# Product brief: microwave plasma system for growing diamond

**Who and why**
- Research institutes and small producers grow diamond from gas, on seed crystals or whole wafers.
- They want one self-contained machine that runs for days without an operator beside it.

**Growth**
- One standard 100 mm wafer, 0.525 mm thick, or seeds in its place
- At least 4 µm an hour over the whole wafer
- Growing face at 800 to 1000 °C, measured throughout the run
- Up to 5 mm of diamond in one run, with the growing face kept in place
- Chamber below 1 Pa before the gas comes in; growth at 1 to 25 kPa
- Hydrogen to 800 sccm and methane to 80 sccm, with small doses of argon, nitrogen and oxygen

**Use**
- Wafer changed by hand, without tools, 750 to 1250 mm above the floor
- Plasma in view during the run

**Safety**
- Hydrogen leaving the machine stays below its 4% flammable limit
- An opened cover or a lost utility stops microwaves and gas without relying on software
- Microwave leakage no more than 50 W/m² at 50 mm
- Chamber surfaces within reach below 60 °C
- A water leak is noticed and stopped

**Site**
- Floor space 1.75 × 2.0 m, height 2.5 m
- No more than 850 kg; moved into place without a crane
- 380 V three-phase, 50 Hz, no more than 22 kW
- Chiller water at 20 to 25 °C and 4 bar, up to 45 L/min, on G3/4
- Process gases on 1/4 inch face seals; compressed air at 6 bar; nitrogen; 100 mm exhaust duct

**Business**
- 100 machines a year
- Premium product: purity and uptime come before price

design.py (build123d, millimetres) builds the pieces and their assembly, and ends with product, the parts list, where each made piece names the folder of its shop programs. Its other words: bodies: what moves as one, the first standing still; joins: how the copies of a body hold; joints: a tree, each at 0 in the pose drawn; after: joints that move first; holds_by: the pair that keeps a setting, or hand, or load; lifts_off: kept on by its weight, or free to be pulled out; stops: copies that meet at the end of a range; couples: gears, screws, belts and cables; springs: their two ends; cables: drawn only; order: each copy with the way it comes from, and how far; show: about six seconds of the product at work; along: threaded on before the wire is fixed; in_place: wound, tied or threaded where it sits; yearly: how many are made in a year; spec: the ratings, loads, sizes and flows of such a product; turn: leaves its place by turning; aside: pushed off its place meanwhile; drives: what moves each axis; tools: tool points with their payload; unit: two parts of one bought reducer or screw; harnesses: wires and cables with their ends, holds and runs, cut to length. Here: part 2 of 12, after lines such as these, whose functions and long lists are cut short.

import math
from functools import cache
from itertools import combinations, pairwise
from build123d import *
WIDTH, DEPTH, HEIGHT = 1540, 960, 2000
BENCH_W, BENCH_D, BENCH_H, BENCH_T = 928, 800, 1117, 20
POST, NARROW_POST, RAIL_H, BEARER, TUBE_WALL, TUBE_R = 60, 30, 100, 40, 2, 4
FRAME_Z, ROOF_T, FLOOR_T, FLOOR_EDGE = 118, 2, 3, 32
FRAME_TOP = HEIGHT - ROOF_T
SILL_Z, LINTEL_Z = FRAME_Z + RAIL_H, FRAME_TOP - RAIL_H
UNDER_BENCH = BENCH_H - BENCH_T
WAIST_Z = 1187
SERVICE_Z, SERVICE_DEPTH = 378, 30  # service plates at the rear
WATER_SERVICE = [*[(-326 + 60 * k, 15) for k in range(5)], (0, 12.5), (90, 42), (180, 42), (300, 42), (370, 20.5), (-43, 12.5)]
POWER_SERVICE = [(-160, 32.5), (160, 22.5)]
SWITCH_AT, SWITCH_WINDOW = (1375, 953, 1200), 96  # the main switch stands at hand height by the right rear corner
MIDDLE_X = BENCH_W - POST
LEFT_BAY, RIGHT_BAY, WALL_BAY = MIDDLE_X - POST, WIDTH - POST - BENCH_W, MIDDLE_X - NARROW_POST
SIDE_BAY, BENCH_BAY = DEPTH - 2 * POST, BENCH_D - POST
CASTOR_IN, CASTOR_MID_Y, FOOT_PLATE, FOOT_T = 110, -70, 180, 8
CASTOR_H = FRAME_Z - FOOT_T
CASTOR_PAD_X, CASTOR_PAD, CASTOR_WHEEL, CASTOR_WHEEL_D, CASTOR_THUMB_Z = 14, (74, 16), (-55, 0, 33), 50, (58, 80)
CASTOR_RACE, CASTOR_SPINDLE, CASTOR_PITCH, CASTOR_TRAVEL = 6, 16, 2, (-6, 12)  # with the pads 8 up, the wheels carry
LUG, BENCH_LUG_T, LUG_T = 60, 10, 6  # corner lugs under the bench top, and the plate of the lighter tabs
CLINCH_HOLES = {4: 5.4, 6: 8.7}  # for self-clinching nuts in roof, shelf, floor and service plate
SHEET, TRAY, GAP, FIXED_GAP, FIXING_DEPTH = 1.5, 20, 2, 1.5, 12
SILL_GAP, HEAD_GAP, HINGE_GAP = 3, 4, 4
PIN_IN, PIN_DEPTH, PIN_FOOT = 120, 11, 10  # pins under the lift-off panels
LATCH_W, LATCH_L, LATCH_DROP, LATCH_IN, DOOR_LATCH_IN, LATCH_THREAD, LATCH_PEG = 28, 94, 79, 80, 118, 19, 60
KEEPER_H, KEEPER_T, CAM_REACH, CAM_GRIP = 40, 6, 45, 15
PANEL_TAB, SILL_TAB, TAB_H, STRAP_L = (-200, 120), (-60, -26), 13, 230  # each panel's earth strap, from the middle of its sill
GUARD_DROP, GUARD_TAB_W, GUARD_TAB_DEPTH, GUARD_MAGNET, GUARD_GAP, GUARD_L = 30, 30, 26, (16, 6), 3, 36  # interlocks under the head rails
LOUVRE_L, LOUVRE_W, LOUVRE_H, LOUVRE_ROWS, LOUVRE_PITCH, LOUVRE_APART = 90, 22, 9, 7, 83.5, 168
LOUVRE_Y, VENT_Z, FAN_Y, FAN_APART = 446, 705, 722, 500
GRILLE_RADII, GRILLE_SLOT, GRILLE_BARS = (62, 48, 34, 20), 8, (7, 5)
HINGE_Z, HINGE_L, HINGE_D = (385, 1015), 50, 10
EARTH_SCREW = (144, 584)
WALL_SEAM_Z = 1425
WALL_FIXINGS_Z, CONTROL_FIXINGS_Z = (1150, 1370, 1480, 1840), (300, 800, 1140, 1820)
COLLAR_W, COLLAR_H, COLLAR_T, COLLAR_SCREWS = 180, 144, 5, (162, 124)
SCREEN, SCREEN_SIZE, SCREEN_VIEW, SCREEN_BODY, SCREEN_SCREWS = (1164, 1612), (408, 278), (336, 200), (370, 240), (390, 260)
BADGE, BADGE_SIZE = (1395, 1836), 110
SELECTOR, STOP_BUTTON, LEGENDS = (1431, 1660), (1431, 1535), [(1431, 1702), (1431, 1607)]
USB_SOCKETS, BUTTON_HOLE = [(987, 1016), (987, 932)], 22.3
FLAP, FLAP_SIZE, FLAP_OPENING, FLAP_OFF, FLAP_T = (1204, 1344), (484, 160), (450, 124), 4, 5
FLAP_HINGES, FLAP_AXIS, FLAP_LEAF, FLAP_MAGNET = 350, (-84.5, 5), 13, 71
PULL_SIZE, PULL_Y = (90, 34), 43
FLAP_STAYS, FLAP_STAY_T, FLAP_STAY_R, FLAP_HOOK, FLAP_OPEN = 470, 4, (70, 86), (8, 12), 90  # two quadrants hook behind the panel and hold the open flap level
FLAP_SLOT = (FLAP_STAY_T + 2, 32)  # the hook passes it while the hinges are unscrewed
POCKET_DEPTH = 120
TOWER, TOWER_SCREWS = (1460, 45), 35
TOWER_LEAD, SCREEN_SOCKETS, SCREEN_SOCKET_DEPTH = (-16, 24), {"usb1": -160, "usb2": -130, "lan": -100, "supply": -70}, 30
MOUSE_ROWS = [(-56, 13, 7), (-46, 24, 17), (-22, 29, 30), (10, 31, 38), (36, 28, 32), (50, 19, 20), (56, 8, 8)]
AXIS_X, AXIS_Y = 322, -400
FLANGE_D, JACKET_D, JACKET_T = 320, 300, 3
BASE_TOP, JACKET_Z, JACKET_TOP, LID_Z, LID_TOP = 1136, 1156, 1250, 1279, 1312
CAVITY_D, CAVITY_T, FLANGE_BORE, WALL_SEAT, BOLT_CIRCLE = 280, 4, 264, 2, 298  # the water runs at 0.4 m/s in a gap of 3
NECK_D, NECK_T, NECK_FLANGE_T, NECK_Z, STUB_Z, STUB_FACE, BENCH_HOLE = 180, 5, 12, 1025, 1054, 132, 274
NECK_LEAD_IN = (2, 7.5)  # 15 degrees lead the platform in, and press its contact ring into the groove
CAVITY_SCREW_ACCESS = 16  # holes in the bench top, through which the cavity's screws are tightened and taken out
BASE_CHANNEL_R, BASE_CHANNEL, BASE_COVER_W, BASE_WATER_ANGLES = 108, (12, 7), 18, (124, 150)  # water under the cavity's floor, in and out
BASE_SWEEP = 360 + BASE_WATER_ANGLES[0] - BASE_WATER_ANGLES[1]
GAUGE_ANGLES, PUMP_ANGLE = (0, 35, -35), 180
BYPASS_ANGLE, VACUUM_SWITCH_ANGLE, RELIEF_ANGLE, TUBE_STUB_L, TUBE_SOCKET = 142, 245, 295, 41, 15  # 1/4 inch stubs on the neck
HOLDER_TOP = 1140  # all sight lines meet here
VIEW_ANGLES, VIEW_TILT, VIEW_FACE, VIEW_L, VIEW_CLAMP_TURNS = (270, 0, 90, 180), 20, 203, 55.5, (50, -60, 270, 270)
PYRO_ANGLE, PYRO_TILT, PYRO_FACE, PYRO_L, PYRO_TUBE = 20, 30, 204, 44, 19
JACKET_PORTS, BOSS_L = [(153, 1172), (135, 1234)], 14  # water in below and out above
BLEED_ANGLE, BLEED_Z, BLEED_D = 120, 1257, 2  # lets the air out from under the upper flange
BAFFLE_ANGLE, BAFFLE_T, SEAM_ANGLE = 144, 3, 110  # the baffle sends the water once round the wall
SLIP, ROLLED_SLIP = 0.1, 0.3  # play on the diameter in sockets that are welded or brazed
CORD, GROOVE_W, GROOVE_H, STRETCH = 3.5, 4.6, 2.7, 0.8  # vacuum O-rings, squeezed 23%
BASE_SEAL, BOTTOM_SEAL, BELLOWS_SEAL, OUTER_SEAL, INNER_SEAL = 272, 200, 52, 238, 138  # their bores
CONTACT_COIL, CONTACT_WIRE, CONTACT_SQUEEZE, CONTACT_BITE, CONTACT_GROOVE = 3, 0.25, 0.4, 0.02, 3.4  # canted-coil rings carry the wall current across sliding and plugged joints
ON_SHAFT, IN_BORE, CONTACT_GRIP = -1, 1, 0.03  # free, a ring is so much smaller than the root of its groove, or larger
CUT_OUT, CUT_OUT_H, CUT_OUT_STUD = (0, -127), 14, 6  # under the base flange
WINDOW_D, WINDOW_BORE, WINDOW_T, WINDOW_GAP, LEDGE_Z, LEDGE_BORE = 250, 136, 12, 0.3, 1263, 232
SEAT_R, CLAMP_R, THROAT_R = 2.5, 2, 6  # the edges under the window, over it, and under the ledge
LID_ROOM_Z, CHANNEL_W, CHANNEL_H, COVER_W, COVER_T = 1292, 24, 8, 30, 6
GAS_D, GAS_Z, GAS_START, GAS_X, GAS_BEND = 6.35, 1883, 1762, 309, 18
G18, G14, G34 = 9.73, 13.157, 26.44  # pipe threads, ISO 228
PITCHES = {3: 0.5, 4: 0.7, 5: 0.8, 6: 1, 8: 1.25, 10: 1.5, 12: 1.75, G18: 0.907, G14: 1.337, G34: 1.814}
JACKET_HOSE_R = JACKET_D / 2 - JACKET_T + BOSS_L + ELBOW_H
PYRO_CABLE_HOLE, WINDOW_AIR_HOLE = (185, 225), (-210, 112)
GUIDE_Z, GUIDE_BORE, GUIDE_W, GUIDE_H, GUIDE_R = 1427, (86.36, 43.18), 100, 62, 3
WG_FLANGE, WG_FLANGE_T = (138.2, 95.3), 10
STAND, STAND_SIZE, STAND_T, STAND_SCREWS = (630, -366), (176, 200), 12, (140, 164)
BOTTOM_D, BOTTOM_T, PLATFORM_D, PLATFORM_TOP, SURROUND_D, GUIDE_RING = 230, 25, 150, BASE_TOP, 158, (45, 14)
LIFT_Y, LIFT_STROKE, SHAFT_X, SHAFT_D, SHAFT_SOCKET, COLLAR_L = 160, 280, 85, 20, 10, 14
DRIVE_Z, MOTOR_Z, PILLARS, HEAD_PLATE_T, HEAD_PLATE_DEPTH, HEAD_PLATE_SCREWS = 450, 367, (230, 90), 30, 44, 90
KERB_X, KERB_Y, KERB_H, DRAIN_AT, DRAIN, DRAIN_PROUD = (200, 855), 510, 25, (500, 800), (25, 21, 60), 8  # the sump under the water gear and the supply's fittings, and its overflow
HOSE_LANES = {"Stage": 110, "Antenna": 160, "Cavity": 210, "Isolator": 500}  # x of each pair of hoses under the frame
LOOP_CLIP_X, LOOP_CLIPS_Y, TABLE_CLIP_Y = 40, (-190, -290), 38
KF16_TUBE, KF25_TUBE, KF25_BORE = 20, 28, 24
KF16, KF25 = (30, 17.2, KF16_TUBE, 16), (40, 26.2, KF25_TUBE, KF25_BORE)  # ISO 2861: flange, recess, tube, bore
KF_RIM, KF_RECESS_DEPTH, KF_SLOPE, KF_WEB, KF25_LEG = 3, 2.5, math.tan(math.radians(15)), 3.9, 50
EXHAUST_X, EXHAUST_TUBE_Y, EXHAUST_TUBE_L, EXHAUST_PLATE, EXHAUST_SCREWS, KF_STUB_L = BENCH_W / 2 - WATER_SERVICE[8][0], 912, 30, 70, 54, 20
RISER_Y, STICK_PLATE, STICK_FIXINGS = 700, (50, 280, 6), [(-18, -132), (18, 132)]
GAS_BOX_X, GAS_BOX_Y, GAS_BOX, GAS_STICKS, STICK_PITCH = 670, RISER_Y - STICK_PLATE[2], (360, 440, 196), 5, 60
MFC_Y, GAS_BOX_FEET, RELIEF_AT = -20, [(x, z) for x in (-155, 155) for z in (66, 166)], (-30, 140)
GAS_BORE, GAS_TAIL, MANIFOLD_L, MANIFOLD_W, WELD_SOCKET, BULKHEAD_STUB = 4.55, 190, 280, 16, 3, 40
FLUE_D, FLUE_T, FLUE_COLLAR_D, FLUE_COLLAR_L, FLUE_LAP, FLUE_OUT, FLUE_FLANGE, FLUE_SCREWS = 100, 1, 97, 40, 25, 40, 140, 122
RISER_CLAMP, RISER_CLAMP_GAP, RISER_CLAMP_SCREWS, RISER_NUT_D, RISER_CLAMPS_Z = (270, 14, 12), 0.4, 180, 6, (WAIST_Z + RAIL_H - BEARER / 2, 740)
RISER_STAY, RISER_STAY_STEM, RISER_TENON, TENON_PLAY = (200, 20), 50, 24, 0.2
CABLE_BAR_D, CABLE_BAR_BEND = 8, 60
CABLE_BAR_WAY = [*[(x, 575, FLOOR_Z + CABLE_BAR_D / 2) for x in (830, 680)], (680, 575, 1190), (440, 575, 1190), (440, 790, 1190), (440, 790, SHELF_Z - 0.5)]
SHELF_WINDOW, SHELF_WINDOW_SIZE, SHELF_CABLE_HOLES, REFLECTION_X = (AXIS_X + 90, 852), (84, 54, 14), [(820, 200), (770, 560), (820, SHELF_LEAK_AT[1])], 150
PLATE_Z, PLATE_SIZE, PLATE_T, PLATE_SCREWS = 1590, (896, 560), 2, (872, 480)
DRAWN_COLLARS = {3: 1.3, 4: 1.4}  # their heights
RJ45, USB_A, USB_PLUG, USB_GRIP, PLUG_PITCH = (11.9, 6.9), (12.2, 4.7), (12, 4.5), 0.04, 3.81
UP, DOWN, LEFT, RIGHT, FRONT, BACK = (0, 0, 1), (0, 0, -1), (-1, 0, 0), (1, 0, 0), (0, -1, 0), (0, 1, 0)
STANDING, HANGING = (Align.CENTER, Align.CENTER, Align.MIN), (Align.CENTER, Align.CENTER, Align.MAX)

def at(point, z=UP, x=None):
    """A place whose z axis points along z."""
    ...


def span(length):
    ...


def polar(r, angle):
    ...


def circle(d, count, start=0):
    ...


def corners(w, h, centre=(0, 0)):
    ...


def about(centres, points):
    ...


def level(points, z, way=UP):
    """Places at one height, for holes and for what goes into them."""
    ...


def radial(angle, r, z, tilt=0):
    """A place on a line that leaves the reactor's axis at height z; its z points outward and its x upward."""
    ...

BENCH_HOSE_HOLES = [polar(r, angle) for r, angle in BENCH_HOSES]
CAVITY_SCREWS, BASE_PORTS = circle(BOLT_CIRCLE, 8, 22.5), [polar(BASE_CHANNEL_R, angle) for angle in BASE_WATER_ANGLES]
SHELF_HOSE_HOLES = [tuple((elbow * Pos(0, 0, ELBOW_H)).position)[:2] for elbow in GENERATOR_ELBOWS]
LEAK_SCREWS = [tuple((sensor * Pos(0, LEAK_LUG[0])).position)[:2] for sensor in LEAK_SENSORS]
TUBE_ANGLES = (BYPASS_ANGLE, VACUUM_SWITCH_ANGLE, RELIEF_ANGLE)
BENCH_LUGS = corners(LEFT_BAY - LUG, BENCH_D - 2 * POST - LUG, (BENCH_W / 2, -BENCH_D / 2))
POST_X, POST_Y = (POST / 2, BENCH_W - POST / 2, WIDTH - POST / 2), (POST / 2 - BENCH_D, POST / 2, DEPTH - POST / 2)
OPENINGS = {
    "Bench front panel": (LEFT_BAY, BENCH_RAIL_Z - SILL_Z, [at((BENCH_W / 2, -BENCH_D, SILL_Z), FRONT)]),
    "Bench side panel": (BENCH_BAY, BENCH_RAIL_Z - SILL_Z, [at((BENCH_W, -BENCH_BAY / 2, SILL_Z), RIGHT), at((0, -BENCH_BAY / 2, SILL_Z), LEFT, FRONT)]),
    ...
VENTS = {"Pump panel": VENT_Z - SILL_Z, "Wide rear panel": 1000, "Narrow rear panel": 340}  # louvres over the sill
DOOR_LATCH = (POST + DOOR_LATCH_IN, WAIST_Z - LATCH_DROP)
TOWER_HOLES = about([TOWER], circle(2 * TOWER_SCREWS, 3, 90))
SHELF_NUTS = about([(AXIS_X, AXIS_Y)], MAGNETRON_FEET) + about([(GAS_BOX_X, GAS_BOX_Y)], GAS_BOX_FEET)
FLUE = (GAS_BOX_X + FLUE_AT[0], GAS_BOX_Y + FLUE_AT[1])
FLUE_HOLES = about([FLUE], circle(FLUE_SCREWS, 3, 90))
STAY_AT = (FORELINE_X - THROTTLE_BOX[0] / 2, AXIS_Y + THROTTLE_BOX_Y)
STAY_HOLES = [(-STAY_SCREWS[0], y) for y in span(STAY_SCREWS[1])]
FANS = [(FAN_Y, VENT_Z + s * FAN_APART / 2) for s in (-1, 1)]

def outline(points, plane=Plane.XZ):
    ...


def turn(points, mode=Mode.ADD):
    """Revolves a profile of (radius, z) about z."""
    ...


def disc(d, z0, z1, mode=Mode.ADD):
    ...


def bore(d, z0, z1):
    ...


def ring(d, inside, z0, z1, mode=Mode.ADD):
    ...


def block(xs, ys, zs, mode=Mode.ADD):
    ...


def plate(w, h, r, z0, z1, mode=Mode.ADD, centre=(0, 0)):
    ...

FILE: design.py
def hexagon(flats, z0, z1, mode=Mode.ADD):
    with BuildSketch(Plane.XY.offset(z0)) as sketch:
        RegularPolygon(flats / 2, 6, major_radius=False)
    extrude(sketch.sketch, z1 - z0, mode=mode)


def drill(places, d, depth):
    """Holes that go in against each place's z."""
    with Locations(*places):
        Cylinder(d / 2, depth, align=HANGING, mode=Mode.SUBTRACT)


def drill_blind(places, d, depth, point=140):
    """Holes that end in the drill's point."""
    drill(places, d, depth)
    with Locations(*[place * Pos(0, 0, -depth) for place in places]):
        Cone(0, d / 2, d / 2 / math.tan(math.radians(point / 2)), align=HANGING, mode=Mode.SUBTRACT)


def core(thread, pitch=None):
    """The tap drill."""
    return round(thread - (pitch or PITCHES[thread]) + 0.01, 1)


def tapped(places, thread, depth):
    """Blind threads; the tap drill goes two pitches deeper."""
    drill(places, thread, depth)
    drill_blind(places, core(thread), depth + 2 * PITCHES[thread])


def drawn_threads(places, thread, t):
    """Threads in collars that are drawn out of a sheet toward each place's z."""
    high = DRAWN_COLLARS[thread]
    with Locations(*places):
        Cylinder((thread + t) / 2, high, align=STANDING)
    drill([place * Pos(0, 0, high) for place in places], thread, high + t)


def lead_in(places, d, size=0.5):
    with Locations(*places):
        Cone(d / 2, d / 2 + size, size, align=HANGING, mode=Mode.SUBTRACT)


def seat(places, d, depth):
    """H7 bores with a lead-in."""
    drill(places, d, depth)
    lead_in(places, d)


def countersink(places, thread, depth):
    """Clearance holes for ISO 10642 screws."""
    drill(places, round(1.1 * thread + 0.05, 1), depth)
    with Locations(*places):
        Cone(0.5 * thread, 1.13 * thread, 0.63 * thread, align=HANGING, mode=Mode.SUBTRACT)


def seal_groove(seal, z, depth, width=GROOVE_W):
    """A face groove for an O-ring of that bore, which hugs its inner wall; a negative depth goes down from z."""
    ring(seal + STRETCH + 2 * width, seal + STRETCH, z, z + depth, Mode.SUBTRACT)


def contact_root(track, side=ON_SHAFT):
    """The groove of a contact ring that presses on a track of that diameter."""
    return track + 2 * side * (CONTACT_COIL - CONTACT_SQUEEZE)


def contact_groove(track, z, side=ON_SHAFT):
    ring(track, contact_root(track, side), z - CONTACT_GROOVE / 2, z + CONTACT_GROOVE / 2, Mode.SUBTRACT)


def contact_ring(track, side=ON_SHAFT):
    """As fitted: the track cants its round coils over to an oval, by CONTACT_SQUEEZE. It presses on the root of its groove, and so stays there when it is
    off its track: on a shaft it is welded endless and stretched, like a garter spring; in a bore it is cut long and butted."""
    fitted = CONTACT_COIL - CONTACT_SQUEEZE + 2 * CONTACT_BITE
    with BuildPart() as spring:
        with BuildSketch(Plane.XZ), Locations(((contact_root(track, side) + track) / 4, 0)):
            SlotOverall(CONTACT_COIL, fitted, rotation=90)
            SlotOverall(CONTACT_COIL - 2 * CONTACT_WIRE, fitted - 2 * CONTACT_WIRE, rotation=90, mode=Mode.SUBTRACT)
            Rectangle(CONTACT_WIRE, CONTACT_COIL, align=(Align.CENTER, Align.MAX), mode=Mode.SUBTRACT)
        revolve(axis=Axis.Z, revolution_arc=360 if side == ON_SHAFT else 359)
    return spring.part


def rims(piece, d):
    return piece.edges().filter_by(GeomType.CIRCLE).filter_by(lambda e: abs(2 * e.radius - d) < 0.01)


def round_socket(place, d=12, length=10, inside=9.6):
    """A connector or gland that stands on a bought unit; M12 unless sizes are given."""
    with Locations(place):
        Cylinder(d / 2, length, align=STANDING)
    drill([place * Pos(0, 0, length)], inside, length - 1)
    if inside > 12:
        with Locations(place):
            Cylinder(inside / 2 - 1, length - 2, align=STANDING)  # the insert
    elif d == 12:
        m12_pins(place, length - 2)


def m12_pins(place, length):
    """IEC 61076-2-101: four pins of 1 mm on a circle of 5."""
    with Locations(place), PolarLocations(2.5, 4, 45):
        Cylinder(0.5, length, align=STANDING)


def trim_to_wall(length, tilt):
    """Cuts a slanted port's tube off parallel to the cavity's wall."""
    with Locations(Pos(0, 0, -length) * Rot(0, -tilt, 0)):
        Box(60, 60, 30, align=HANGING, mode=Mode.SUBTRACT)


def folded(points, t, plane):
    """The section of a sheet whose middle runs through the points; inside radius t."""
    with BuildSketch(plane) as section:
        with BuildLine():
            FilletPolyline(*points, radius=1.5 * t)
        trace(line_width=t)
    return section.sketch


def kf_profile(size, length):
    """An ISO-KF flange with its face on z = 0, looking up, on a tube that ends at -length."""
    flange, recess, tube, inside = (d / 2 for d in size)
    back = KF_RIM + (flange - tube) * KF_SLOPE
    return [(inside, -length), (tube, -length), (tube, -back), (flange, -KF_RIM), (flange, 0), (recess, 0), (recess, -KF_RECESS_DEPTH), (inside, -KF_RECESS_DEPTH)]


def kf_port(size, length):
    """The same flange looking down, as the port of a bought unit."""
    with BuildPart() as port:
        turn([(r, -z) for r, z in kf_profile(size, length)])
    return port.part


@cache
def sleeve(d, inside, length):
    with BuildPart() as piece:
        ring(d, inside, 0, length)
    return piece.part


def bent_tube(points, radius, d, inside):
    with BuildPart() as tube:
        with BuildLine() as path:
            FilletPolyline(*points, radius=radius)
        with BuildSketch(Plane(origin=points[0], z_dir=Vector(points[1]) - Vector(points[0]))):
            Circle(d / 2)
            Circle(inside / 2, mode=Mode.SUBTRACT)
        sweep(path=path.wire())
    return tube.part


def channel(width, depth, t, plane):
    """The section of a folded U with its back on the plane's x axis and its legs toward -y; inside radius t."""
    with BuildSketch(plane) as section:
        RectangleRounded(width, 2 * depth, 2 * t, align=(Align.CENTER, Align.MAX))
        with Locations((0, -t)):
            RectangleRounded(width - 2 * t, 2 * depth, t, align=(Align.CENTER, Align.MAX), mode=Mode.SUBTRACT)
        Rectangle(width, depth, align=(Align.CENTER, Align.MAX), mode=Mode.INTERSECT)
    return section.sketch


def tray(xs, ys, depth=TRAY, t=SHEET):
    """A sheet with its face on z = 0 and four edges folded toward -z; the corners stay open."""
    middle, w, h = (sum(xs) / 2, sum(ys) / 2, 0), xs[1] - xs[0], ys[1] - ys[0]
    extrude(channel(w, depth, t, Plane(middle, RIGHT, FRONT)), h / 2 - 2 * t, both=True)
    extrude(channel(h, depth, t, Plane(middle, BACK, RIGHT)), w / 2 - 2 * t, both=True)


# Frame

def box_section(w, h, plane):
    with BuildSketch(plane) as section:
        RectangleRounded(w, h, TUBE_R)
        RectangleRounded(w - 2 * TUBE_WALL, h - 2 * TUBE_WALL, TUBE_R - TUBE_WALL, mode=Mode.SUBTRACT)
    return section.sketch


def post(w, length, nuts=()):
    """An upright tube; nuts: side, y and height over the tube's foot of each M6 rivet nut."""
    with BuildPart() as tube:
        extrude(box_section(w, POST, Plane.XY), length)
        if nuts:
            drill([at((side[0] * w / 2, y, z), side) for side, y, z in nuts], 9, TUBE_WALL)
    return tube.part


def rail(length, w=POST, h=RAIL_H, clips=()):
    """A tube along x that lies on z = 0; the M4 holes in its underside vent it and take hose clips, on just under three turns."""
    with BuildPart() as tube:
        extrude(box_section(w, h, Plane((0, 0, h / 2), BACK, RIGHT)), length)
        if clips:
            drill(level(clips, 0, DOWN), 4, TUBE_WALL)
    return tube.part


def panel_nuts(side, heights):
    return [(side, FIXING_DEPTH - POST / 2, z - FRAME_Z) for z in heights]


def plate_nuts(toward, foot):
    return [(RIGHT, toward * (DEPTH - POST - PLATE_SCREWS[0]) / 2, PLATE_Z + z - foot) for z in span(PLATE_SCREWS[1])]


def make_left_post():
    return post(NARROW_POST, FRAME_TOP - FRAME_Z, panel_nuts(RIGHT, WALL_FIXINGS_Z))


def make_middle_post():
    return post(POST, LINTEL_Z - FRAME_Z, panel_nuts(LEFT, WALL_FIXINGS_Z) + panel_nuts(RIGHT, CONTROL_FIXINGS_Z) + plate_nuts(1, FRAME_Z))


def make_right_post():
    return post(POST, FRAME_TOP - FRAME_Z, panel_nuts(LEFT, CONTROL_FIXINGS_Z))


def make_rear_post():
    return post(POST, FRAME_TOP - FRAME_Z)


def make_rear_middle_post():
    return post(POST, LINTEL_Z - SILL_Z, plate_nuts(-1, SILL_Z))


def make_bench_post():
    return post(POST, UNDER_BENCH - FRAME_Z)


def make_top_rail():
    with BuildPart() as tube:
        add(rail(WIDTH - POST - NARROW_POST))
        drill(level(about([(-NARROW_POST, -POST_Y[1])], TOWER_HOLES[1:2]), RAIL_H), 10, TUBE_WALL)  # room for a nut of the tower
    return tube.part


def make_rear_rail():
    return rail(WIDTH - 2 * POST)


def make_side_rail():
    return rail(SIDE_BAY)


def make_wall_rail():
    return rail(WALL_BAY, clips=[(HOSE_LANES[name] - NARROW_POST, 0) for name in ("Stage", "Antenna", "Cavity")])


def make_short_rail():
    return rail(RIGHT_BAY)


def make_bench_rail():
    return rail(LEFT_BAY)


def make_bench_side_rail():
    return rail(BENCH_BAY, clips=[(BENCH_BAY + y, POST_X[0] - LOOP_CLIP_X) for y in LOOP_CLIPS_Y])


def make_bearer():  # under floors and shelf
    with BuildPart() as tube:
        add(rail(LEFT_BAY, BEARER, BEARER, [(x - POST, 0) for x in HOSE_LANES.values()]))
        drill([at((GAS_BOX_X - POST + x, BEARER / 2, BEARER / 2), BACK) for x in span(RISER_CLAMP_SCREWS)], RISER_NUT_D, TUBE_WALL)
    return tube.part


def make_foot_plate():
    with BuildPart() as foot:
        plate(FOOT_PLATE, FOOT_PLATE, 10, 0, FOOT_T)
        bore(12, 0, FOOT_T)  # M12 for the castor's stem
    return foot.part


def make_bench_lug():
    with BuildPart() as lug:
        plate(LUG, LUG, 4, 0, BENCH_LUG_T)
        bore(10, 0, BENCH_LUG_T)
    return lug.part


def deck(xs, ys):
    """A floor sheet that laps onto the rails and is notched round the posts."""
    block(xs, ys, (0, FLOOR_T))
    with Locations(*[(x, y) for x in POST_X for y in POST_Y if (x, y) != (POST_X[0], POST_Y[1])]):
        Box(POST + 2, POST + 2, FLOOR_T, align=STANDING, mode=Mode.SUBTRACT)


def make_bench_floor():
    with BuildPart() as floor:
        deck((FLOOR_EDGE, BENCH_W - FLOOR_EDGE), (FLOOR_EDGE - BENCH_D, POST - FLOOR_EDGE))
        drill(level(corners(*PILLARS, (AXIS_X, AXIS_Y + LIFT_Y)), FLOOR_T), 10, FLOOR_T)
        drill(level(LEAK_SCREWS[1:2], FLOOR_T), 4, FLOOR_T)  # M4
    return floor.part


def make_cabinet_floor():
    with BuildPart() as floor:
        deck((FLOOR_EDGE, WIDTH - FLOOR_EDGE), (FLOOR_EDGE, DEPTH - FLOOR_EDGE))
        drill(level(PUMP_FEET, FLOOR_T), 9, FLOOR_T)
        drill(level(WATER_BRACKET_FEET, FLOOR_T), CLINCH_HOLES[6], FLOOR_T)
        drill(level(LEAK_SCREWS[:1], FLOOR_T), 4, FLOOR_T)  # M4
        drill(level([DRAIN_AT], FLOOR_T), DRAIN[0] + TENON_PLAY, FLOOR_T)
        plate(RISER_TENON + TENON_PLAY, LUG_T + TENON_PLAY, TENON_PLAY, 0, FLOOR_T, Mode.SUBTRACT, (GAS_BOX_X, RISER_Y - LUG_T / 2))
    return floor.part


def make_shelf():
    with BuildPart() as shelf:
        deck((FLOOR_EDGE, BENCH_W - FLOOR_EDGE), (POST + 2, DEPTH - POST - 2))
        drill(level(SHELF_NUTS, FLOOR_T), CLINCH_HOLES[6], FLOOR_T)
        plate(*SHELF_WINDOW_SIZE, 0, FLOOR_T, Mode.SUBTRACT, SHELF_WINDOW)  # the magnetron's cables
        drill(level([*GAS_INLETS, *SHELF_HOSE_HOLES, *SHELF_CABLE_HOLES], FLOOR_T), 12, FLOOR_T)
        drill(level(about([(GAS_BOX_X, GAS_BOX_Y)], [RELIEF_AT]), FLOOR_T), 24, FLOOR_T)
        drill(level([CABLE_BAR_WAY[-1][:2]], FLOOR_T), CABLE_BAR_D + TENON_PLAY, FLOOR_T)
        drill(level(LEAK_SCREWS[2:], FLOOR_T), 4, FLOOR_T)  # M4
    return shelf.part


def make_shelf_grommet():
    w, h, r = SHELF_WINDOW_SIZE
    with BuildPart() as grommet:
        for lip, z0, z1 in ((4, 0, 2), (0, -FLOOR_T, 0), (1, -FLOOR_T - 2, -FLOOR_T)):
            plate(w + 2 * lip, h + 2 * lip, r + lip, z0, z1)
        plate(w - 6, h - 6, r - 3, -FLOOR_T - 2, 2, Mode.SUBTRACT)
    return grommet.part


def make_roof():
    with BuildPart() as roof:
        plate(WIDTH, DEPTH, TUBE_R, 0, ROOF_T, centre=(WIDTH / 2, DEPTH / 2))
        drill(level(TOWER_HOLES + FLUE_HOLES, ROOF_T), CLINCH_HOLES[4], ROOF_T)
        drill(level(about([TOWER], [TOWER_LEAD]), ROOF_T), 18, ROOF_T)  # the signal tower's cable
        drill(level([FLUE], ROOF_T), FLUE_D + 3, ROOF_T)  # the gas box's exhaust
    return roof.part


def service_plate(w, holes, nuts=()):
    with BuildPart() as sheet:
        block(span(w), span(SERVICE_Z - SILL_Z), (0, FLOOR_T))
        for x, d in holes:
            drill(level([(x, 0)], FLOOR_T), d, FLOOR_T)
        if nuts:
            drill(level(nuts, FLOOR_T), CLINCH_HOLES[6], FLOOR_T)
    return sheet.part


def make_water_service_plate():
    return service_plate(LEFT_BAY, WATER_SERVICE, corners(EXHAUST_SCREWS, EXHAUST_SCREWS, (BENCH_W / 2 - EXHAUST_X, 0)))


def make_power_service_plate():
    return service_plate(RIGHT_BAY, POWER_SERVICE)


def make_rivet_nut():  # as set in the tube's wall
    with BuildPart() as nut:
        turn([(3.1, FIXED_GAP), (6.5, FIXED_GAP), (6.5, 0), (4.5, 0), (4.5, -11), (3, -11), (3, -4.5), (3.1, -4.5)])
    return nut.part


def make_panel_pin():
    with BuildPart() as pin:
        turn([(0, 0), (PIN_FOOT / 2, 0), (PIN_FOOT / 2, SILL_GAP), (3, SILL_GAP), (3, SILL_GAP + 2), (1, SILL_GAP + 7), (0, SILL_GAP + 7)])
    return pin.part


def keeper(latch_in):
    """A tab on the post: the panel's edge lies on its front, and the latch's cam grips its back."""
    with BuildPart() as tab:
        block((0, latch_in - CAM_REACH + CAM_GRIP), span(KEEPER_H), (-KEEPER_T, 0))
        fillet(tab.edges().filter_by(Axis.Z).group_by(Axis.X)[-1], 6)
    return tab.part


def make_keeper():
    return keeper(LATCH_IN)


def make_door_keeper():
    return keeper(DOOR_LATCH_IN)


def make_earth_tab():  # flat tab 6.3 x 0.8, IEC 61210, bent up from a foot that is spot-welded
    with BuildPart() as tab:
        plate(24, 10, 1, 0, 0.8, centre=(11.6, 0))
        block(span(0.8), span(6.3), (0, TAB_H))
    return tab.part


def make_guard_tab():
    """It hangs from the head rail; its origin lies on the switch's axis."""
    with BuildPart() as tab:
        block(span(GUARD_TAB_W), (-GUARD_TAB_W / 2, GUARD_DROP), (0, KEEPER_T))
        fillet(tab.edges().filter_by(Axis.Z).group_by(Axis.Y)[0], 6)
        bore(12, 0, KEEPER_T)  # M12 x 1
    return tab.part


def make_guard_switch():
    with BuildPart() as switch:
        turn([(0, 0), (5.5, 0), (6, -0.5), (6, 4 - GUARD_L), (3.5, 4 - GUARD_L), (3, -GUARD_L), (0, -GUARD_L)])
    return switch.part


def make_guard_magnet():
    with BuildPart() as magnet:
        disc(GUARD_MAGNET[0], -GUARD_MAGNET[1], 0)
        fillet(magnet.edges().sort_by(Axis.Z)[0], 1.5)
    return magnet.part


def make_bench_top():
    """Its origin lies on the reactor's axis, in the underside."""
    shift = [(-AXIS_X, -AXIS_Y)]
    with BuildPart() as top:
        plate(BENCH_W, BENCH_D - GAP, TUBE_R, 0, BENCH_T, centre=(BENCH_W / 2 - AXIS_X, -(BENCH_D + GAP) / 2 - AXIS_Y))
        chamfer(top.edges().group_by(Axis.Z)[-1], 1)
        bore(BENCH_HOLE, 0, BENCH_T)
        drill(level(circle(BOLT_CIRCLE, 4, 45), BENCH_T), 9, BENCH_T)
        drill(level(CAVITY_SCREWS, BENCH_T), CAVITY_SCREW_ACCESS, BENCH_T)
        tapped(level(about(shift, BENCH_LUGS) + [(x, LIFT_Y) for x in span(HEAD_PLATE_SCREWS)], 0, DOWN), 8, 13)
        drill(level(about(shift, corners(*STAND_SCREWS, STAND)), BENCH_T), 6.6, BENCH_T)
        drill(level([*BENCH_HOSE_HOLES, PYRO_CABLE_HOLE, WINDOW_AIR_HOLE], BENCH_T), 12, BENCH_T)
        tapped(level(about(shift, about([STAY_AT], STAY_HOLES)), 0, DOWN), 5, 11)
    return top.part


def make_castor_stem():  # the M12 stem and the swivel's upper race
    with BuildPart() as stem:
        disc(72, CASTOR_H - CASTOR_RACE, CASTOR_H)
        disc(12, CASTOR_H, CASTOR_H + 15)
    return stem.part


def make_castor_body():
    """It swivels under the stem; the pad's spindle runs in its thread."""
    (x, _, z), (low, high) = CASTOR_WHEEL, (end + travel for end, travel in zip(CASTOR_THUMB_Z, CASTOR_TRAVEL))
    with BuildPart() as body:
        with Locations((CASTOR_PAD_X, 0, 17)):
            Cylinder(46, 31, align=STANDING)
        chamfer(body.edges().sort_by(Axis.Z)[-1], 3)
        with Locations((CASTOR_PAD_X - 4, 0, 48)):
            Cylinder(38, CASTOR_H - CASTOR_RACE - 48, align=STANDING)
        extrude(outline([(-10, 17), (x, 17), (x - 6, z), (x - 6, 70), (-36, 96), (-10, 96)]), 21, both=True)  # the wheel's fork
        with Locations(at(CASTOR_WHEEL, FRONT)):
            Cylinder(z - 17, 42)
            Cylinder(CASTOR_WHEEL_D / 2 + 2, 29, mode=Mode.SUBTRACT)
            Cylinder(5, 46)
        drill(level([(CASTOR_PAD_X, 0)], 0, DOWN), CASTOR_PAD[0] + 2, CASTOR_PAD[1] + CASTOR_TRAVEL[1])
        drill(level([(CASTOR_PAD_X, 0)], high), 58, high - low)
        drill(level([(CASTOR_PAD_X, 0)], low), CASTOR_SPINDLE, low)
        with Locations(*[Pos(CASTOR_PAD_X, 0, low) * Rot(0, 0, a) * Pos(35, 0, 0) for a in (-55, 55)]):
            Box(30, 36, 30, align=STANDING, mode=Mode.SUBTRACT)  # windows to the thumb wheel
    return body.part


def make_castor_pad():
    r, h = CASTOR_PAD[0] / 2, CASTOR_PAD[1]
    with BuildPart() as pad:
        turn([(0, 0), (r - 4, 0), (r, 4), (r, h), (0, h)])
        disc(CASTOR_SPINDLE, h, CASTOR_THUMB_Z[1])
    return pad.part


def make_castor_thumb_wheel():
    low, high = CASTOR_THUMB_Z
    with BuildPart() as wheel:
        ring(56, CASTOR_SPINDLE, low, high)
        drill(level(circle(60, 12), high), 10, high - low)
    return wheel.part


def make_castor_wheel():
    with BuildPart() as wheel:
        ring(CASTOR_WHEEL_D, 10.2, -14, 14)
        chamfer(rims(wheel, CASTOR_WHEEL_D), 2)
    return wheel.part


# Panels and door

@cache
def louvre_hood():
    with BuildPart() as hood:
        extrude(outline([(-LOUVRE_W / 2, 0), (LOUVRE_W / 2, 0), (-LOUVRE_W / 2, LOUVRE_H)], Plane.YZ), LOUVRE_L / 2, both=True)
        ridge = LOUVRE_L / 2 - LOUVRE_H
        extrude(outline([(-LOUVRE_L / 2, 0), (LOUVRE_L / 2, 0), (ridge, LOUVRE_H), (-ridge, LOUVRE_H)]), LOUVRE_W, both=True, mode=Mode.INTERSECT)
    return hood.part

def louvres(x, y):
    """Two columns of punched louvres that open downward."""
    hood = louvre_hood()
    for z, mode in ((0, Mode.ADD), (-SHEET, Mode.SUBTRACT)):
        with Locations((x, y, z)), GridLocations(LOUVRE_APART, LOUVRE_PITCH, 2, LOUVRE_ROWS):
            add(hood, mode=mode)


def latch_holes(points):
    drill(level(points, 0), LATCH_THREAD + 0.3, SHEET)
    drill(level(about(points, [(0, -LATCH_PEG)]), 0), 8.3, SHEET)


def lift_off_panel(name, window=None):
    w, h, _ = OPENINGS[name]
    with BuildPart() as panel:
        tray(span(w - 2 * GAP), (SILL_GAP, h - HEAD_GAP))
        latch_holes([(x, h - LATCH_DROP) for x in span(w - 2 * LATCH_IN)])
        drill([at((x, SILL_GAP, -PIN_DEPTH), FRONT) for x in span(w - 2 * PIN_IN)], 7, SHEET)
        if name in VENTS:
            louvres(0, VENTS[name])
        if window:
            drill(level([window], 0), SWITCH_WINDOW, SHEET)
    return panel.part


def make_bench_front_panel():
    return lift_off_panel("Bench front panel")


def make_bench_side_panel():
    return lift_off_panel("Bench side panel")


def make_upper_side_panel():
    return lift_off_panel("Upper side panel")


def make_pump_panel():
    return lift_off_panel("Pump panel")


def make_wide_rear_panel():
    return lift_off_panel("Wide rear panel")


def make_narrow_rear_panel():
    return lift_off_panel("Narrow rear panel", (BENCH_W + RIGHT_BAY / 2 - SWITCH_AT[0], SWITCH_AT[2] - SERVICE_Z - RAIL_H))  # round the main switch


def make_side_door():
    """Its origin is the middle of the louvres."""
    shift = [(-LOUVRE_Y, -VENT_Z)]
    with BuildPart() as door:
        tray((POST + GAP - LOUVRE_Y, DEPTH - POST - HINGE_GAP - LOUVRE_Y), (SILL_Z + SILL_GAP - VENT_Z, WAIST_Z - HEAD_GAP - VENT_Z))
        louvres(0, 0)
        with BuildSketch():  # fan grilles
            with Locations(*about(shift, FANS)):
                for r in GRILLE_RADII:
                    Circle(r)
                    Circle(r - GRILLE_SLOT, mode=Mode.SUBTRACT)
                Rectangle(130, GRILLE_BARS[0], mode=Mode.SUBTRACT)
                Rectangle(GRILLE_BARS[1], 130, mode=Mode.SUBTRACT)
        extrude(amount=-SHEET, mode=Mode.SUBTRACT)
        drill(level(about(about(shift, FANS), corners(FAN_P, FAN_P)), 0), 4.5, SHEET)
        drill(level(about(shift, [EARTH_SCREW]), 0), 4.5, SHEET)
        latch_holes(about(shift, [DOOR_LATCH]))
    return door.part


def make_post_hinge():
    with BuildPart() as hinge:
        disc(HINGE_D, -HINGE_L / 2, 0)
        disc(5, -HINGE_L / 2 - 3, HINGE_L / 2 - 5)
        block((-22, 0), (0, HINGE_GAP / 2), (-HINGE_L / 2, 0))
    return hinge.part


def make_door_hinge():
    with BuildPart() as hinge:
        disc(HINGE_D, 0, HINGE_L / 2)
        block((-22, 0), (-HINGE_GAP / 2, 0), (0, HINGE_L / 2))
        bore(5.1, 0, HINGE_L / 2 - 3)
    return hinge.part


def latch_shape(w, top, bottom, z0, z1):
    with BuildSketch(Plane.XY.offset(z0)) as shape:
        with Locations((0, top)):
            RectangleRounded(w, top - bottom - w / 2 + 2, 2, align=(Align.CENTER, Align.MAX))
        with Locations((0, bottom + w / 2)):
            Circle(w / 2)
    extrude(shape.sketch, z1 - z0)


def make_latch_housing():
    with BuildPart() as housing:
        latch_shape(LATCH_W, LATCH_W / 2, LATCH_W / 2 - LATCH_L, 0, 2.5)
        disc(LATCH_THREAD, -TRAY - KEEPER_T + 0.1, 0)
        with Locations((0, -LATCH_PEG, 0)):
            Cylinder(4, 8, align=HANGING)
        with Locations((0, LATCH_W - LATCH_L - 2, 0)):
            Cylinder(7, 5, align=STANDING)  # release button
        bore(8.1, -30, 3)
    return housing.part


def make_latch_handle():
    with BuildPart() as handle:
        plate(LATCH_W - 8, 68, 3, 2.6, 5.6, centre=(0, -24))
        disc(8, -TRAY - KEEPER_T, 2.6)
        block(span(5.5), span(5.5), (-TRAY - KEEPER_T - 3, -TRAY - KEEPER_T))
    return handle.part


def make_latch_cam():
    with BuildPart() as cam:
        plate(CAM_REACH + 10, 18, 6, -TRAY - KEEPER_T - 3, -TRAY - KEEPER_T, centre=(5 - CAM_REACH / 2, 0))
        block(span(5.5), span(5.5), (-30, 0), Mode.SUBTRACT)
    return cam.part


def wall_panel(z0, z1):
    """Its origin lies on the waveguide's axis."""
    tray((NARROW_POST + FIXED_GAP - AXIS_X, MIDDLE_X - FIXED_GAP - AXIS_X), (z0 + 1 - GUIDE_Z, z1 - 1 - GUIDE_Z))
    plate(WG_FLANGE[0] + 6, WG_FLANGE[1] + 6, 3, -TRAY, 0, Mode.SUBTRACT)
    drill(level(corners(*COLLAR_SCREWS), 0), 3.4, SHEET)
    for x, side in ((NARROW_POST + FIXED_GAP, LEFT), (MIDDLE_X - FIXED_GAP, RIGHT)):
        drill([at((x - AXIS_X, z - GUIDE_Z, -FIXING_DEPTH), side) for z in WALL_FIXINGS_Z if z0 < z < z1], 7, SHEET)


def make_lower_wall_panel():
    with BuildPart() as panel:
        wall_panel(UNDER_BENCH, WALL_SEAM_Z)
    return panel.part


def make_upper_wall_panel():
    with BuildPart() as panel:
        wall_panel(WALL_SEAM_Z, LINTEL_Z - 1)
        drill(level([(GAS_X - AXIS_X, GAS_Z - GUIDE_Z)], 0), 20, SHEET)
        plate(20, 30, 1, -TRAY, 0, Mode.SUBTRACT, (GAS_X - AXIS_X, GAS_Z - GUIDE_Z + 14))  # the gas line's grommet slides in from above
    return panel.part


def make_guide_collar():
    with BuildPart() as collar:
        plate(COLLAR_W, COLLAR_H, 2, 0, COLLAR_T)
        plate(WG_FLANGE[0] + 2, WG_FLANGE[1] + 2, 3, 0, COLLAR_T, Mode.SUBTRACT)
        drill(level(corners(*COLLAR_SCREWS), COLLAR_T), 3, COLLAR_T)  # M3
    return collar.part


def make_control_panel():
    """Its origin is the middle of the keyboard opening."""
    shift = [(-FLAP[0], -FLAP[1])]
    with BuildPart() as panel:
        tray(span(RIGHT_BAY - 2 * FIXED_GAP), (SILL_Z + SILL_GAP - FLAP[1], LINTEL_Z - GAP - FLAP[1]))
        plate(*FLAP_OPENING, 3, -SHEET, 0, Mode.SUBTRACT)
        plate(SCREEN_BODY[0] + 2, SCREEN_BODY[1] + 2, 3, -SHEET, 0, Mode.SUBTRACT, about(shift, [SCREEN])[0])
        drill(level(about(shift, corners(*SCREEN_SCREWS, SCREEN)), 0), 4.5, SHEET)
        drill(level(about(shift, [SELECTOR, STOP_BUTTON, *USB_SOCKETS]), 0), BUTTON_HOLE, SHEET)
        plate(3.2, 6, 0.5, -SHEET, 0, Mode.SUBTRACT, (SELECTOR[0] - FLAP[0], SELECTOR[1] - FLAP[1] + 10))  # the selector's key
        drill(level(flap_screws(38), 0), 3.4, SHEET)
        for x in span(FLAP_STAYS):
            plate(*FLAP_SLOT, 0.5, -SHEET, 0, Mode.SUBTRACT, (x, FLAP_AXIS[0] + FLAP_STAY_R[1] + 1 - FLAP_SLOT[1] / 2))
        for side in (LEFT, RIGHT):
            drill([at((side[0] * (RIGHT_BAY / 2 - FIXED_GAP), z - FLAP[1], -FIXING_DEPTH), side) for z in CONTROL_FIXINGS_Z], 7, SHEET)
            with Locations((side[0] * (RIGHT_BAY / 2 - FIXED_GAP), (SILL_Z + LINTEL_Z) / 2 - FLAP[1], 0)):
                Box(4 * SHEET, 0.5, 2 * TRAY, mode=Mode.SUBTRACT)  # each long edge is folded in two lengths
    return panel.part


# Controls

def flap_screws(apart):
    return [(hinge + x, FLAP_AXIS[0] + FLAP_LEAF) for hinge in span(FLAP_HINGES) for x in span(apart)]


def make_keyboard_pocket():
    with BuildPart() as pocket:
        tray(span(FLAP_OPENING[0] + 2 * SHEET), span(FLAP_OPENING[1] + 2 * SHEET), POCKET_DEPTH)
    return pocket.part


def make_keyboard():
    with BuildPart() as keyboard:
        plate(290, 108, 6, 0, 12)
        with Locations((0, 0, 12)), GridLocations(19, 19, 14, 5):
            Box(16, 16, 3, align=STANDING)
    return keyboard.part


def make_flap_frame():
    with BuildPart() as frame:
        plate(*FLAP_SIZE, 3, 0, FLAP_T)
        plate(*FLAP_OPENING, 4, 0, FLAP_T, Mode.SUBTRACT)
        plate(FLAP_OPENING[0] + 6.2, FLAP_OPENING[1] + 6.2, 4, 0, 3, Mode.SUBTRACT)  # rebate for the pane
        drill(level(flap_screws(12), FLAP_T), 3, FLAP_T)  # M3
        drill(level([(0, FLAP_MAGNET + 1)], 0, DOWN), 10.1, 1)
    return frame.part


def make_flap_stay():
    """A quadrant about the flap's hinge; x points up along the shut flap, and y outward."""
    (inner, outer), (reach, wide), catch = FLAP_STAY_R, FLAP_HOOK, FLAP_AXIS[1] + SHEET
    with BuildPart() as stay:
        with BuildSketch():
            Circle(outer)
            Circle(inner, mode=Mode.SUBTRACT)
            with Locations((-catch - wide, FLAP_OFF - FLAP_AXIS[1])):
                Rectangle(2 * outer, 2 * outer, align=(Align.MIN, Align.MAX), mode=Mode.INTERSECT)
            with Locations((-catch - wide / 2, -outer)):
                RectangleRounded(wide, 2 * reach, 2)
        extrude(amount=FLAP_STAY_T / 2, both=True)
    return stay.part


def make_flap_pane():
    with BuildPart() as pane:
        plate(FLAP_OPENING[0] + 6, FLAP_OPENING[1] + 6, 4, 0, 3)
        plate(PULL_SIZE[0] - 5.8, PULL_SIZE[1] - 5.8, 2, 0, 3, Mode.SUBTRACT, (0, PULL_Y))
    return pane.part


def make_flap_pull():
    with BuildPart() as pull:
        plate(*PULL_SIZE, 2, 0, 2.5)
        plate(PULL_SIZE[0] - 6, PULL_SIZE[1] - 6, 2, -12, 0)
        plate(PULL_SIZE[0] - 10, PULL_SIZE[1] - 10, 2, -10, 2.5, Mode.SUBTRACT)
    return pull.part


def make_flap_hinge():
    """The outer knuckles, their leaves and the pin, along x."""
    with BuildPart() as hinge:
        for xs in ((-25, -13), (13, 25)):
            block(xs, (0, FLAP_LEAF + 6), (-FLAP_AXIS[1], 3 - FLAP_AXIS[1]))
            with Locations(at((xs[0], 0, 0), RIGHT)):
                Cylinder(4, 12, align=STANDING)
        Cylinder(1.5, 50, rotation=(0, 90, 0))
        drill(level([(x, FLAP_LEAF) for x in span(38)], 0), 3, 6)
    return hinge.part


def make_flap_leaf():
    with BuildPart() as leaf:
        block(span(25.6), (0, FLAP_LEAF + 6), (FLAP_OFF - FLAP_AXIS[1] - 3, FLAP_OFF - FLAP_AXIS[1]))
        Cylinder(4, 25.6, rotation=(0, 90, 0))
        Cylinder(1.55, 26, rotation=(0, 90, 0), mode=Mode.SUBTRACT)
        countersink(level([(x, FLAP_LEAF) for x in span(12)], FLAP_OFF - FLAP_AXIS[1] - 3, DOWN), 3, 3)
    return leaf.part


def make_screen_housing():
    with BuildPart() as housing:
        plate(*SCREEN_SIZE, 10, 0, 8)
        chamfer(housing.edges().group_by(Axis.Z)[-1], 2)
        plate(SCREEN_SIZE[0] - 22, SCREEN_SIZE[1] - 22, 3, 7.4, 8, Mode.SUBTRACT)
        plate(SCREEN_VIEW[0] + 2, SCREEN_VIEW[1] + 2, 2, 6, 8, Mode.SUBTRACT)
        plate(*SCREEN_BODY, 4, -50, 0)
        drill(level(corners(*SCREEN_SCREWS), 0, DOWN), 4, 6)
        for x, size in zip(SCREEN_SOCKETS.values(), (USB_A, USB_A, RJ45, (9, 7))):
            with Locations(at((x, -SCREEN_BODY[1] / 2, -SCREEN_SOCKET_DEPTH), FRONT)):
                Box(*size, 13, align=HANGING, mode=Mode.SUBTRACT)
    return housing.part


def flat_plate(w, h, r, t):
    with BuildPart() as piece:
        plate(w, h, r, 0, t)
    return piece.part


def make_badge():
    return flat_plate(BADGE_SIZE, BADGE_SIZE, 9, 3)


def make_legend_plate():
    return flat_plate(48, 19, 1, 1)


def make_stop_guard():
    with BuildPart() as guard:
        plate(64, 82, 26, 0, 40)
        plate(58, 76, 23, 2, 40, Mode.SUBTRACT)
        extrude(outline([(-16, 16), (16, 16), (26, 40), (-26, 40)], Plane.YZ), 40, both=True, mode=Mode.SUBTRACT)
        bore(BUTTON_HOLE, 0, 2)
    return guard.part


def make_usb_socket():
    with BuildPart() as socket:
        disc(30, 0, 5)
        fillet(socket.edges().group_by(Axis.Z)[-1], 2)
        disc(22, -24, 0)
        block(*[span(size - USB_GRIP) for size in USB_PLUG], (-5, 5), Mode.SUBTRACT)  # USB-A, between its retaining springs
        block(*map(span, USB_A), (-24, -14), Mode.SUBTRACT)
    return socket.part


def make_usb_cap():
    with BuildPart() as cap:
        disc(26, 0, 8)
        fillet(cap.edges().group_by(Axis.Z)[-1], 3)
        plate(8, 16, 3, 0, 3, centre=(0, 16))
        block(*map(span, USB_PLUG), (-6, 0))
    return cap.part


def make_mouse_plug():
    with BuildPart() as plug:
        block(*map(span, USB_PLUG), (-9, 0))  # USB-A
        plate(16, 9, 3, 0, 24)
        turn([(0, 24), (4, 24), (2.8, 36), (0, 36)])
    return plug.part


def make_mouse():
    with BuildPart() as mouse:
        for x, half, high in MOUSE_ROWS:
            with BuildSketch(Plane.YZ.offset(x)):
                Ellipse(half, high)
        loft()
        split(bisect_by=Plane.XY.offset(0.5))
        with Locations(at((-32, 0, 19), FRONT)):
            Cylinder(10, 6)  # scroll wheel
    return mouse.part


def make_tower_body():
    with BuildPart() as body:
        turn([(0, 0), (41, 0), (41, 4), (30, 4), (29, 34), (25, 40), (15, 41), (15, 58), (20, 58), (21, 82), (27, 86), (27, 105), (0, 105)])
        drill(level(circle(2 * TOWER_SCREWS, 3, 90), 4), 4.5, 4)
        disc(8, 105, 225)  # the rod through the lenses
        disc(54, 225, 261)
        fillet(body.edges().group_by(Axis.Z)[-1], 4)
        with Locations((0, 0, 247)), PolarLocations(27, 8):
            Box(4, 6, 9, mode=Mode.SUBTRACT)  # the buzzer's openings
    return body.part


def tower_lens(tiers):
    with BuildPart() as lens:
        ring(52, 8, 0, 40 * tiers)
        for top in range(40, 40 * tiers + 1, 40):
            ring(54, 8, top - 4, top)
    return lens.part


# Cavity

def base_channel(w):
    """The outline of the water channel, or of its cover: an open ring from the outlet round to the inlet."""
    with BuildSketch() as sketch:
        SlotArc(CenterArc((0, 0), BASE_CHANNEL_R, BASE_WATER_ANGLES[1], BASE_SWEEP), w)
    return sketch.sketch


def make_base_flange():
    """The cavity's water runs once round its underside first, at 1.3 m/s, and takes the floor's 560 W."""
    h = BASE_TOP - BENCH_H
    with BuildPart() as flange:
        ring(FLANGE_D, NECK_D, 0, h)
        chamfer(rims(flange, FLANGE_D), 1)
        bore(NECK_D + 2 * NECK_T + ROLLED_SLIP, 0, WALL_SEAT)
        seal_groove(BASE_SEAL, h, -GROOVE_H)
        extrude(base_channel(BASE_COVER_W), COVER_T, dir=UP, mode=Mode.SUBTRACT)
        extrude(base_channel(BASE_CHANNEL[0]), COVER_T + BASE_CHANNEL[1], dir=UP, mode=Mode.SUBTRACT)
        drill(level(CAVITY_SCREWS, 0, DOWN), 9, h)
        drill(level(CAVITY_SCREWS, 0, DOWN), 14, 9)
        drill(level(circle(BOLT_CIRCLE, 4, 45), 0, DOWN), 8, h)  # M8
        tapped(level([CUT_OUT], 0, DOWN), 4, CUT_OUT_STUD + 2)
    return flange.part


def make_base_cover():  # welded in on the air side
    with BuildPart() as cover:
        extrude(base_channel(BASE_COVER_W - ROLLED_SLIP), COVER_T, dir=UP)
        drill(level(BASE_PORTS, COVER_T), G18, COVER_T)
    return cover.part


def make_thermal_switch():
    """A bimetal switch on an M4 stud; its lead leaves at the top."""
    with BuildPart() as switch:
        hexagon(17, 0, 5)
        disc(15, 5, CUT_OUT_H)
        fillet(switch.edges().sort_by(Axis.Z)[-1], 1.5)
        disc(4, -CUT_OUT_STUD, 0)
    return switch.part


def neck_ports():
    """Place and diameter of each hole for a stub."""
    stubs = ((KF25_TUBE, [PUMP_ANGLE]), (KF16_TUBE, GAUGE_ANGLES), (GAS_D, TUBE_ANGLES))
    return [(radial(a, STUB_FACE, STUB_Z - NECK_Z), round(d + SLIP + 0.01, 1)) for d, angles in stubs for a in angles]


def make_neck():
    with BuildPart() as neck:
        ring(NECK_D + 2 * NECK_T, NECK_D, NECK_FLANGE_T - WALL_SEAT, BENCH_H + WALL_SEAT - NECK_Z)
        for place, d in neck_ports():
            drill([place], d, 50)
    return neck.part


def make_neck_flange():
    with BuildPart() as flange:
        ring(BOTTOM_D, NECK_D, 0, NECK_FLANGE_T)
        chamfer(rims(flange, BOTTOM_D), 1)
        turn([(0, 0), (NECK_D / 2 + NECK_LEAD_IN[0], 0), (NECK_D / 2, NECK_LEAD_IN[1]), (0, NECK_LEAD_IN[1])], Mode.SUBTRACT)
        bore(NECK_D + 2 * NECK_T + ROLLED_SLIP, NECK_FLANGE_T - WALL_SEAT, NECK_FLANGE_T)
    return flange.part


def kf_stub(size, length):
    with BuildPart() as stub:
        turn(kf_profile(size, length))
    return stub.part


def make_pump_stub():  # KF25 flange
    return kf_stub(KF25, STUB_FACE - NECK_D / 2 - 1)


def make_gauge_stub():  # KF16 flange
    return kf_stub(KF16, STUB_FACE - NECK_D / 2 - 1)


def make_tube_stub():
    return sleeve(GAS_D, GAS_BORE, TUBE_STUB_L)


def make_lower_flange():
    h = JACKET_Z - BASE_TOP
    with BuildPart() as flange:
        ring(FLANGE_D, FLANGE_BORE, 0, h)
        chamfer(rims(flange, FLANGE_D), 1)
        bore(CAVITY_D + 2 * CAVITY_T + ROLLED_SLIP, h - WALL_SEAT, h)
        tapped(level(CAVITY_SCREWS, 0, DOWN), 8, 12)
    return flange.part


def sight_ports(foot):
    """Place and diameter of each port's hole in a shell that stands at the height foot."""
    views = [(radial(a, VIEW_FACE, HOLDER_TOP - foot, VIEW_TILT), KF25_TUBE + SLIP) for a in VIEW_ANGLES]
    return [*views, (radial(PYRO_ANGLE, PYRO_FACE, HOLDER_TOP - foot, PYRO_TILT), PYRO_TUBE + SLIP)]


def jacket_ports():
    return sight_ports(JACKET_Z) + [(radial(a, JACKET_HOSE_R, z - JACKET_Z), 16) for a, z in JACKET_PORTS]


def make_cavity_wall():
    with BuildPart() as wall:
        ring(CAVITY_D + 2 * CAVITY_T, CAVITY_D, 0, JACKET_TOP - JACKET_Z + 2 * WALL_SEAT)
        for place, d in sight_ports(JACKET_Z - WALL_SEAT):
            drill([place], d, 80)
    return wall.part


def make_water_jacket():
    with BuildPart() as jacket:
        ring(JACKET_D, JACKET_D - 2 * JACKET_T, 0, JACKET_TOP - JACKET_Z)
        for place, d in jacket_ports():
            drill([place], d, 80)
    return jacket.part


def make_jacket_baffle():
    with BuildPart() as baffle:
        block((0, (JACKET_D - CAVITY_D) / 2 - JACKET_T - CAVITY_T - 0.4), (0, JACKET_TOP - JACKET_Z - 0.5), span(BAFFLE_T))  # air passes over it
    return baffle.part


def make_water_boss():  # G1/8
    with BuildPart() as boss:
        ring(16 - SLIP, G18, 0, JACKET_T)
        ring(20, G18, JACKET_T, BOSS_L)
        chamfer(rims(boss, 20).sort_by(Axis.Z)[-1], 1)
    return boss.part


def make_upper_flange():
    """The quartz laps its seats by 9 and 10, well short of a quarter wave in it (15.7), so that the field in the slits under it stays low."""
    h, ledge = LID_Z - JACKET_TOP, LEDGE_Z - JACKET_TOP
    with BuildPart() as flange:
        ring(FLANGE_D, LEDGE_BORE, 0, h)
        chamfer(rims(flange, FLANGE_D), 1)
        bore(CAVITY_D + 2 * CAVITY_T + ROLLED_SLIP, 0, WALL_SEAT)
        seat([at((0, 0, h))], WINDOW_D + 1, h - ledge)
        fillet(rims(flange, LEDGE_BORE).sort_by(Axis.Z)[-1], SEAT_R)
        fillet(rims(flange, LEDGE_BORE).sort_by(Axis.Z)[0], THROAT_R)
        seal_groove(OUTER_SEAL, ledge, WINDOW_GAP - GROOVE_H)
        tapped(level(circle(BOLT_CIRCLE, 12, 15), h), 8, 18)
        bleed, water = [radial(BLEED_ANGLE, FLANGE_D / 2, BLEED_Z - JACKET_TOP)], JACKET_D / 2 - JACKET_T - BLEED_D / 2
        drill_blind(level([polar(water, BLEED_ANGLE)], 0, DOWN), BLEED_D, BLEED_Z - JACKET_TOP)
        tapped(bleed, 5, FLANGE_D / 2 - water)
        drill(bleed, 10, 1)  # a flat for the bleed screw's seal
    return flange.part


def make_bleed_screw():
    with BuildPart() as screw:
        disc(5, -5, 0)
        hexagon(8, 0, 4)
    return screw.part


def make_view_port():  # KF25 flange
    with BuildPart() as port:
        turn(kf_profile(KF25, VIEW_L + 6))
        ring(52, KF25_BORE, -33, -19)
        chamfer(rims(port, 52), 2)
        trim_to_wall(VIEW_L, VIEW_TILT)
    return port.part
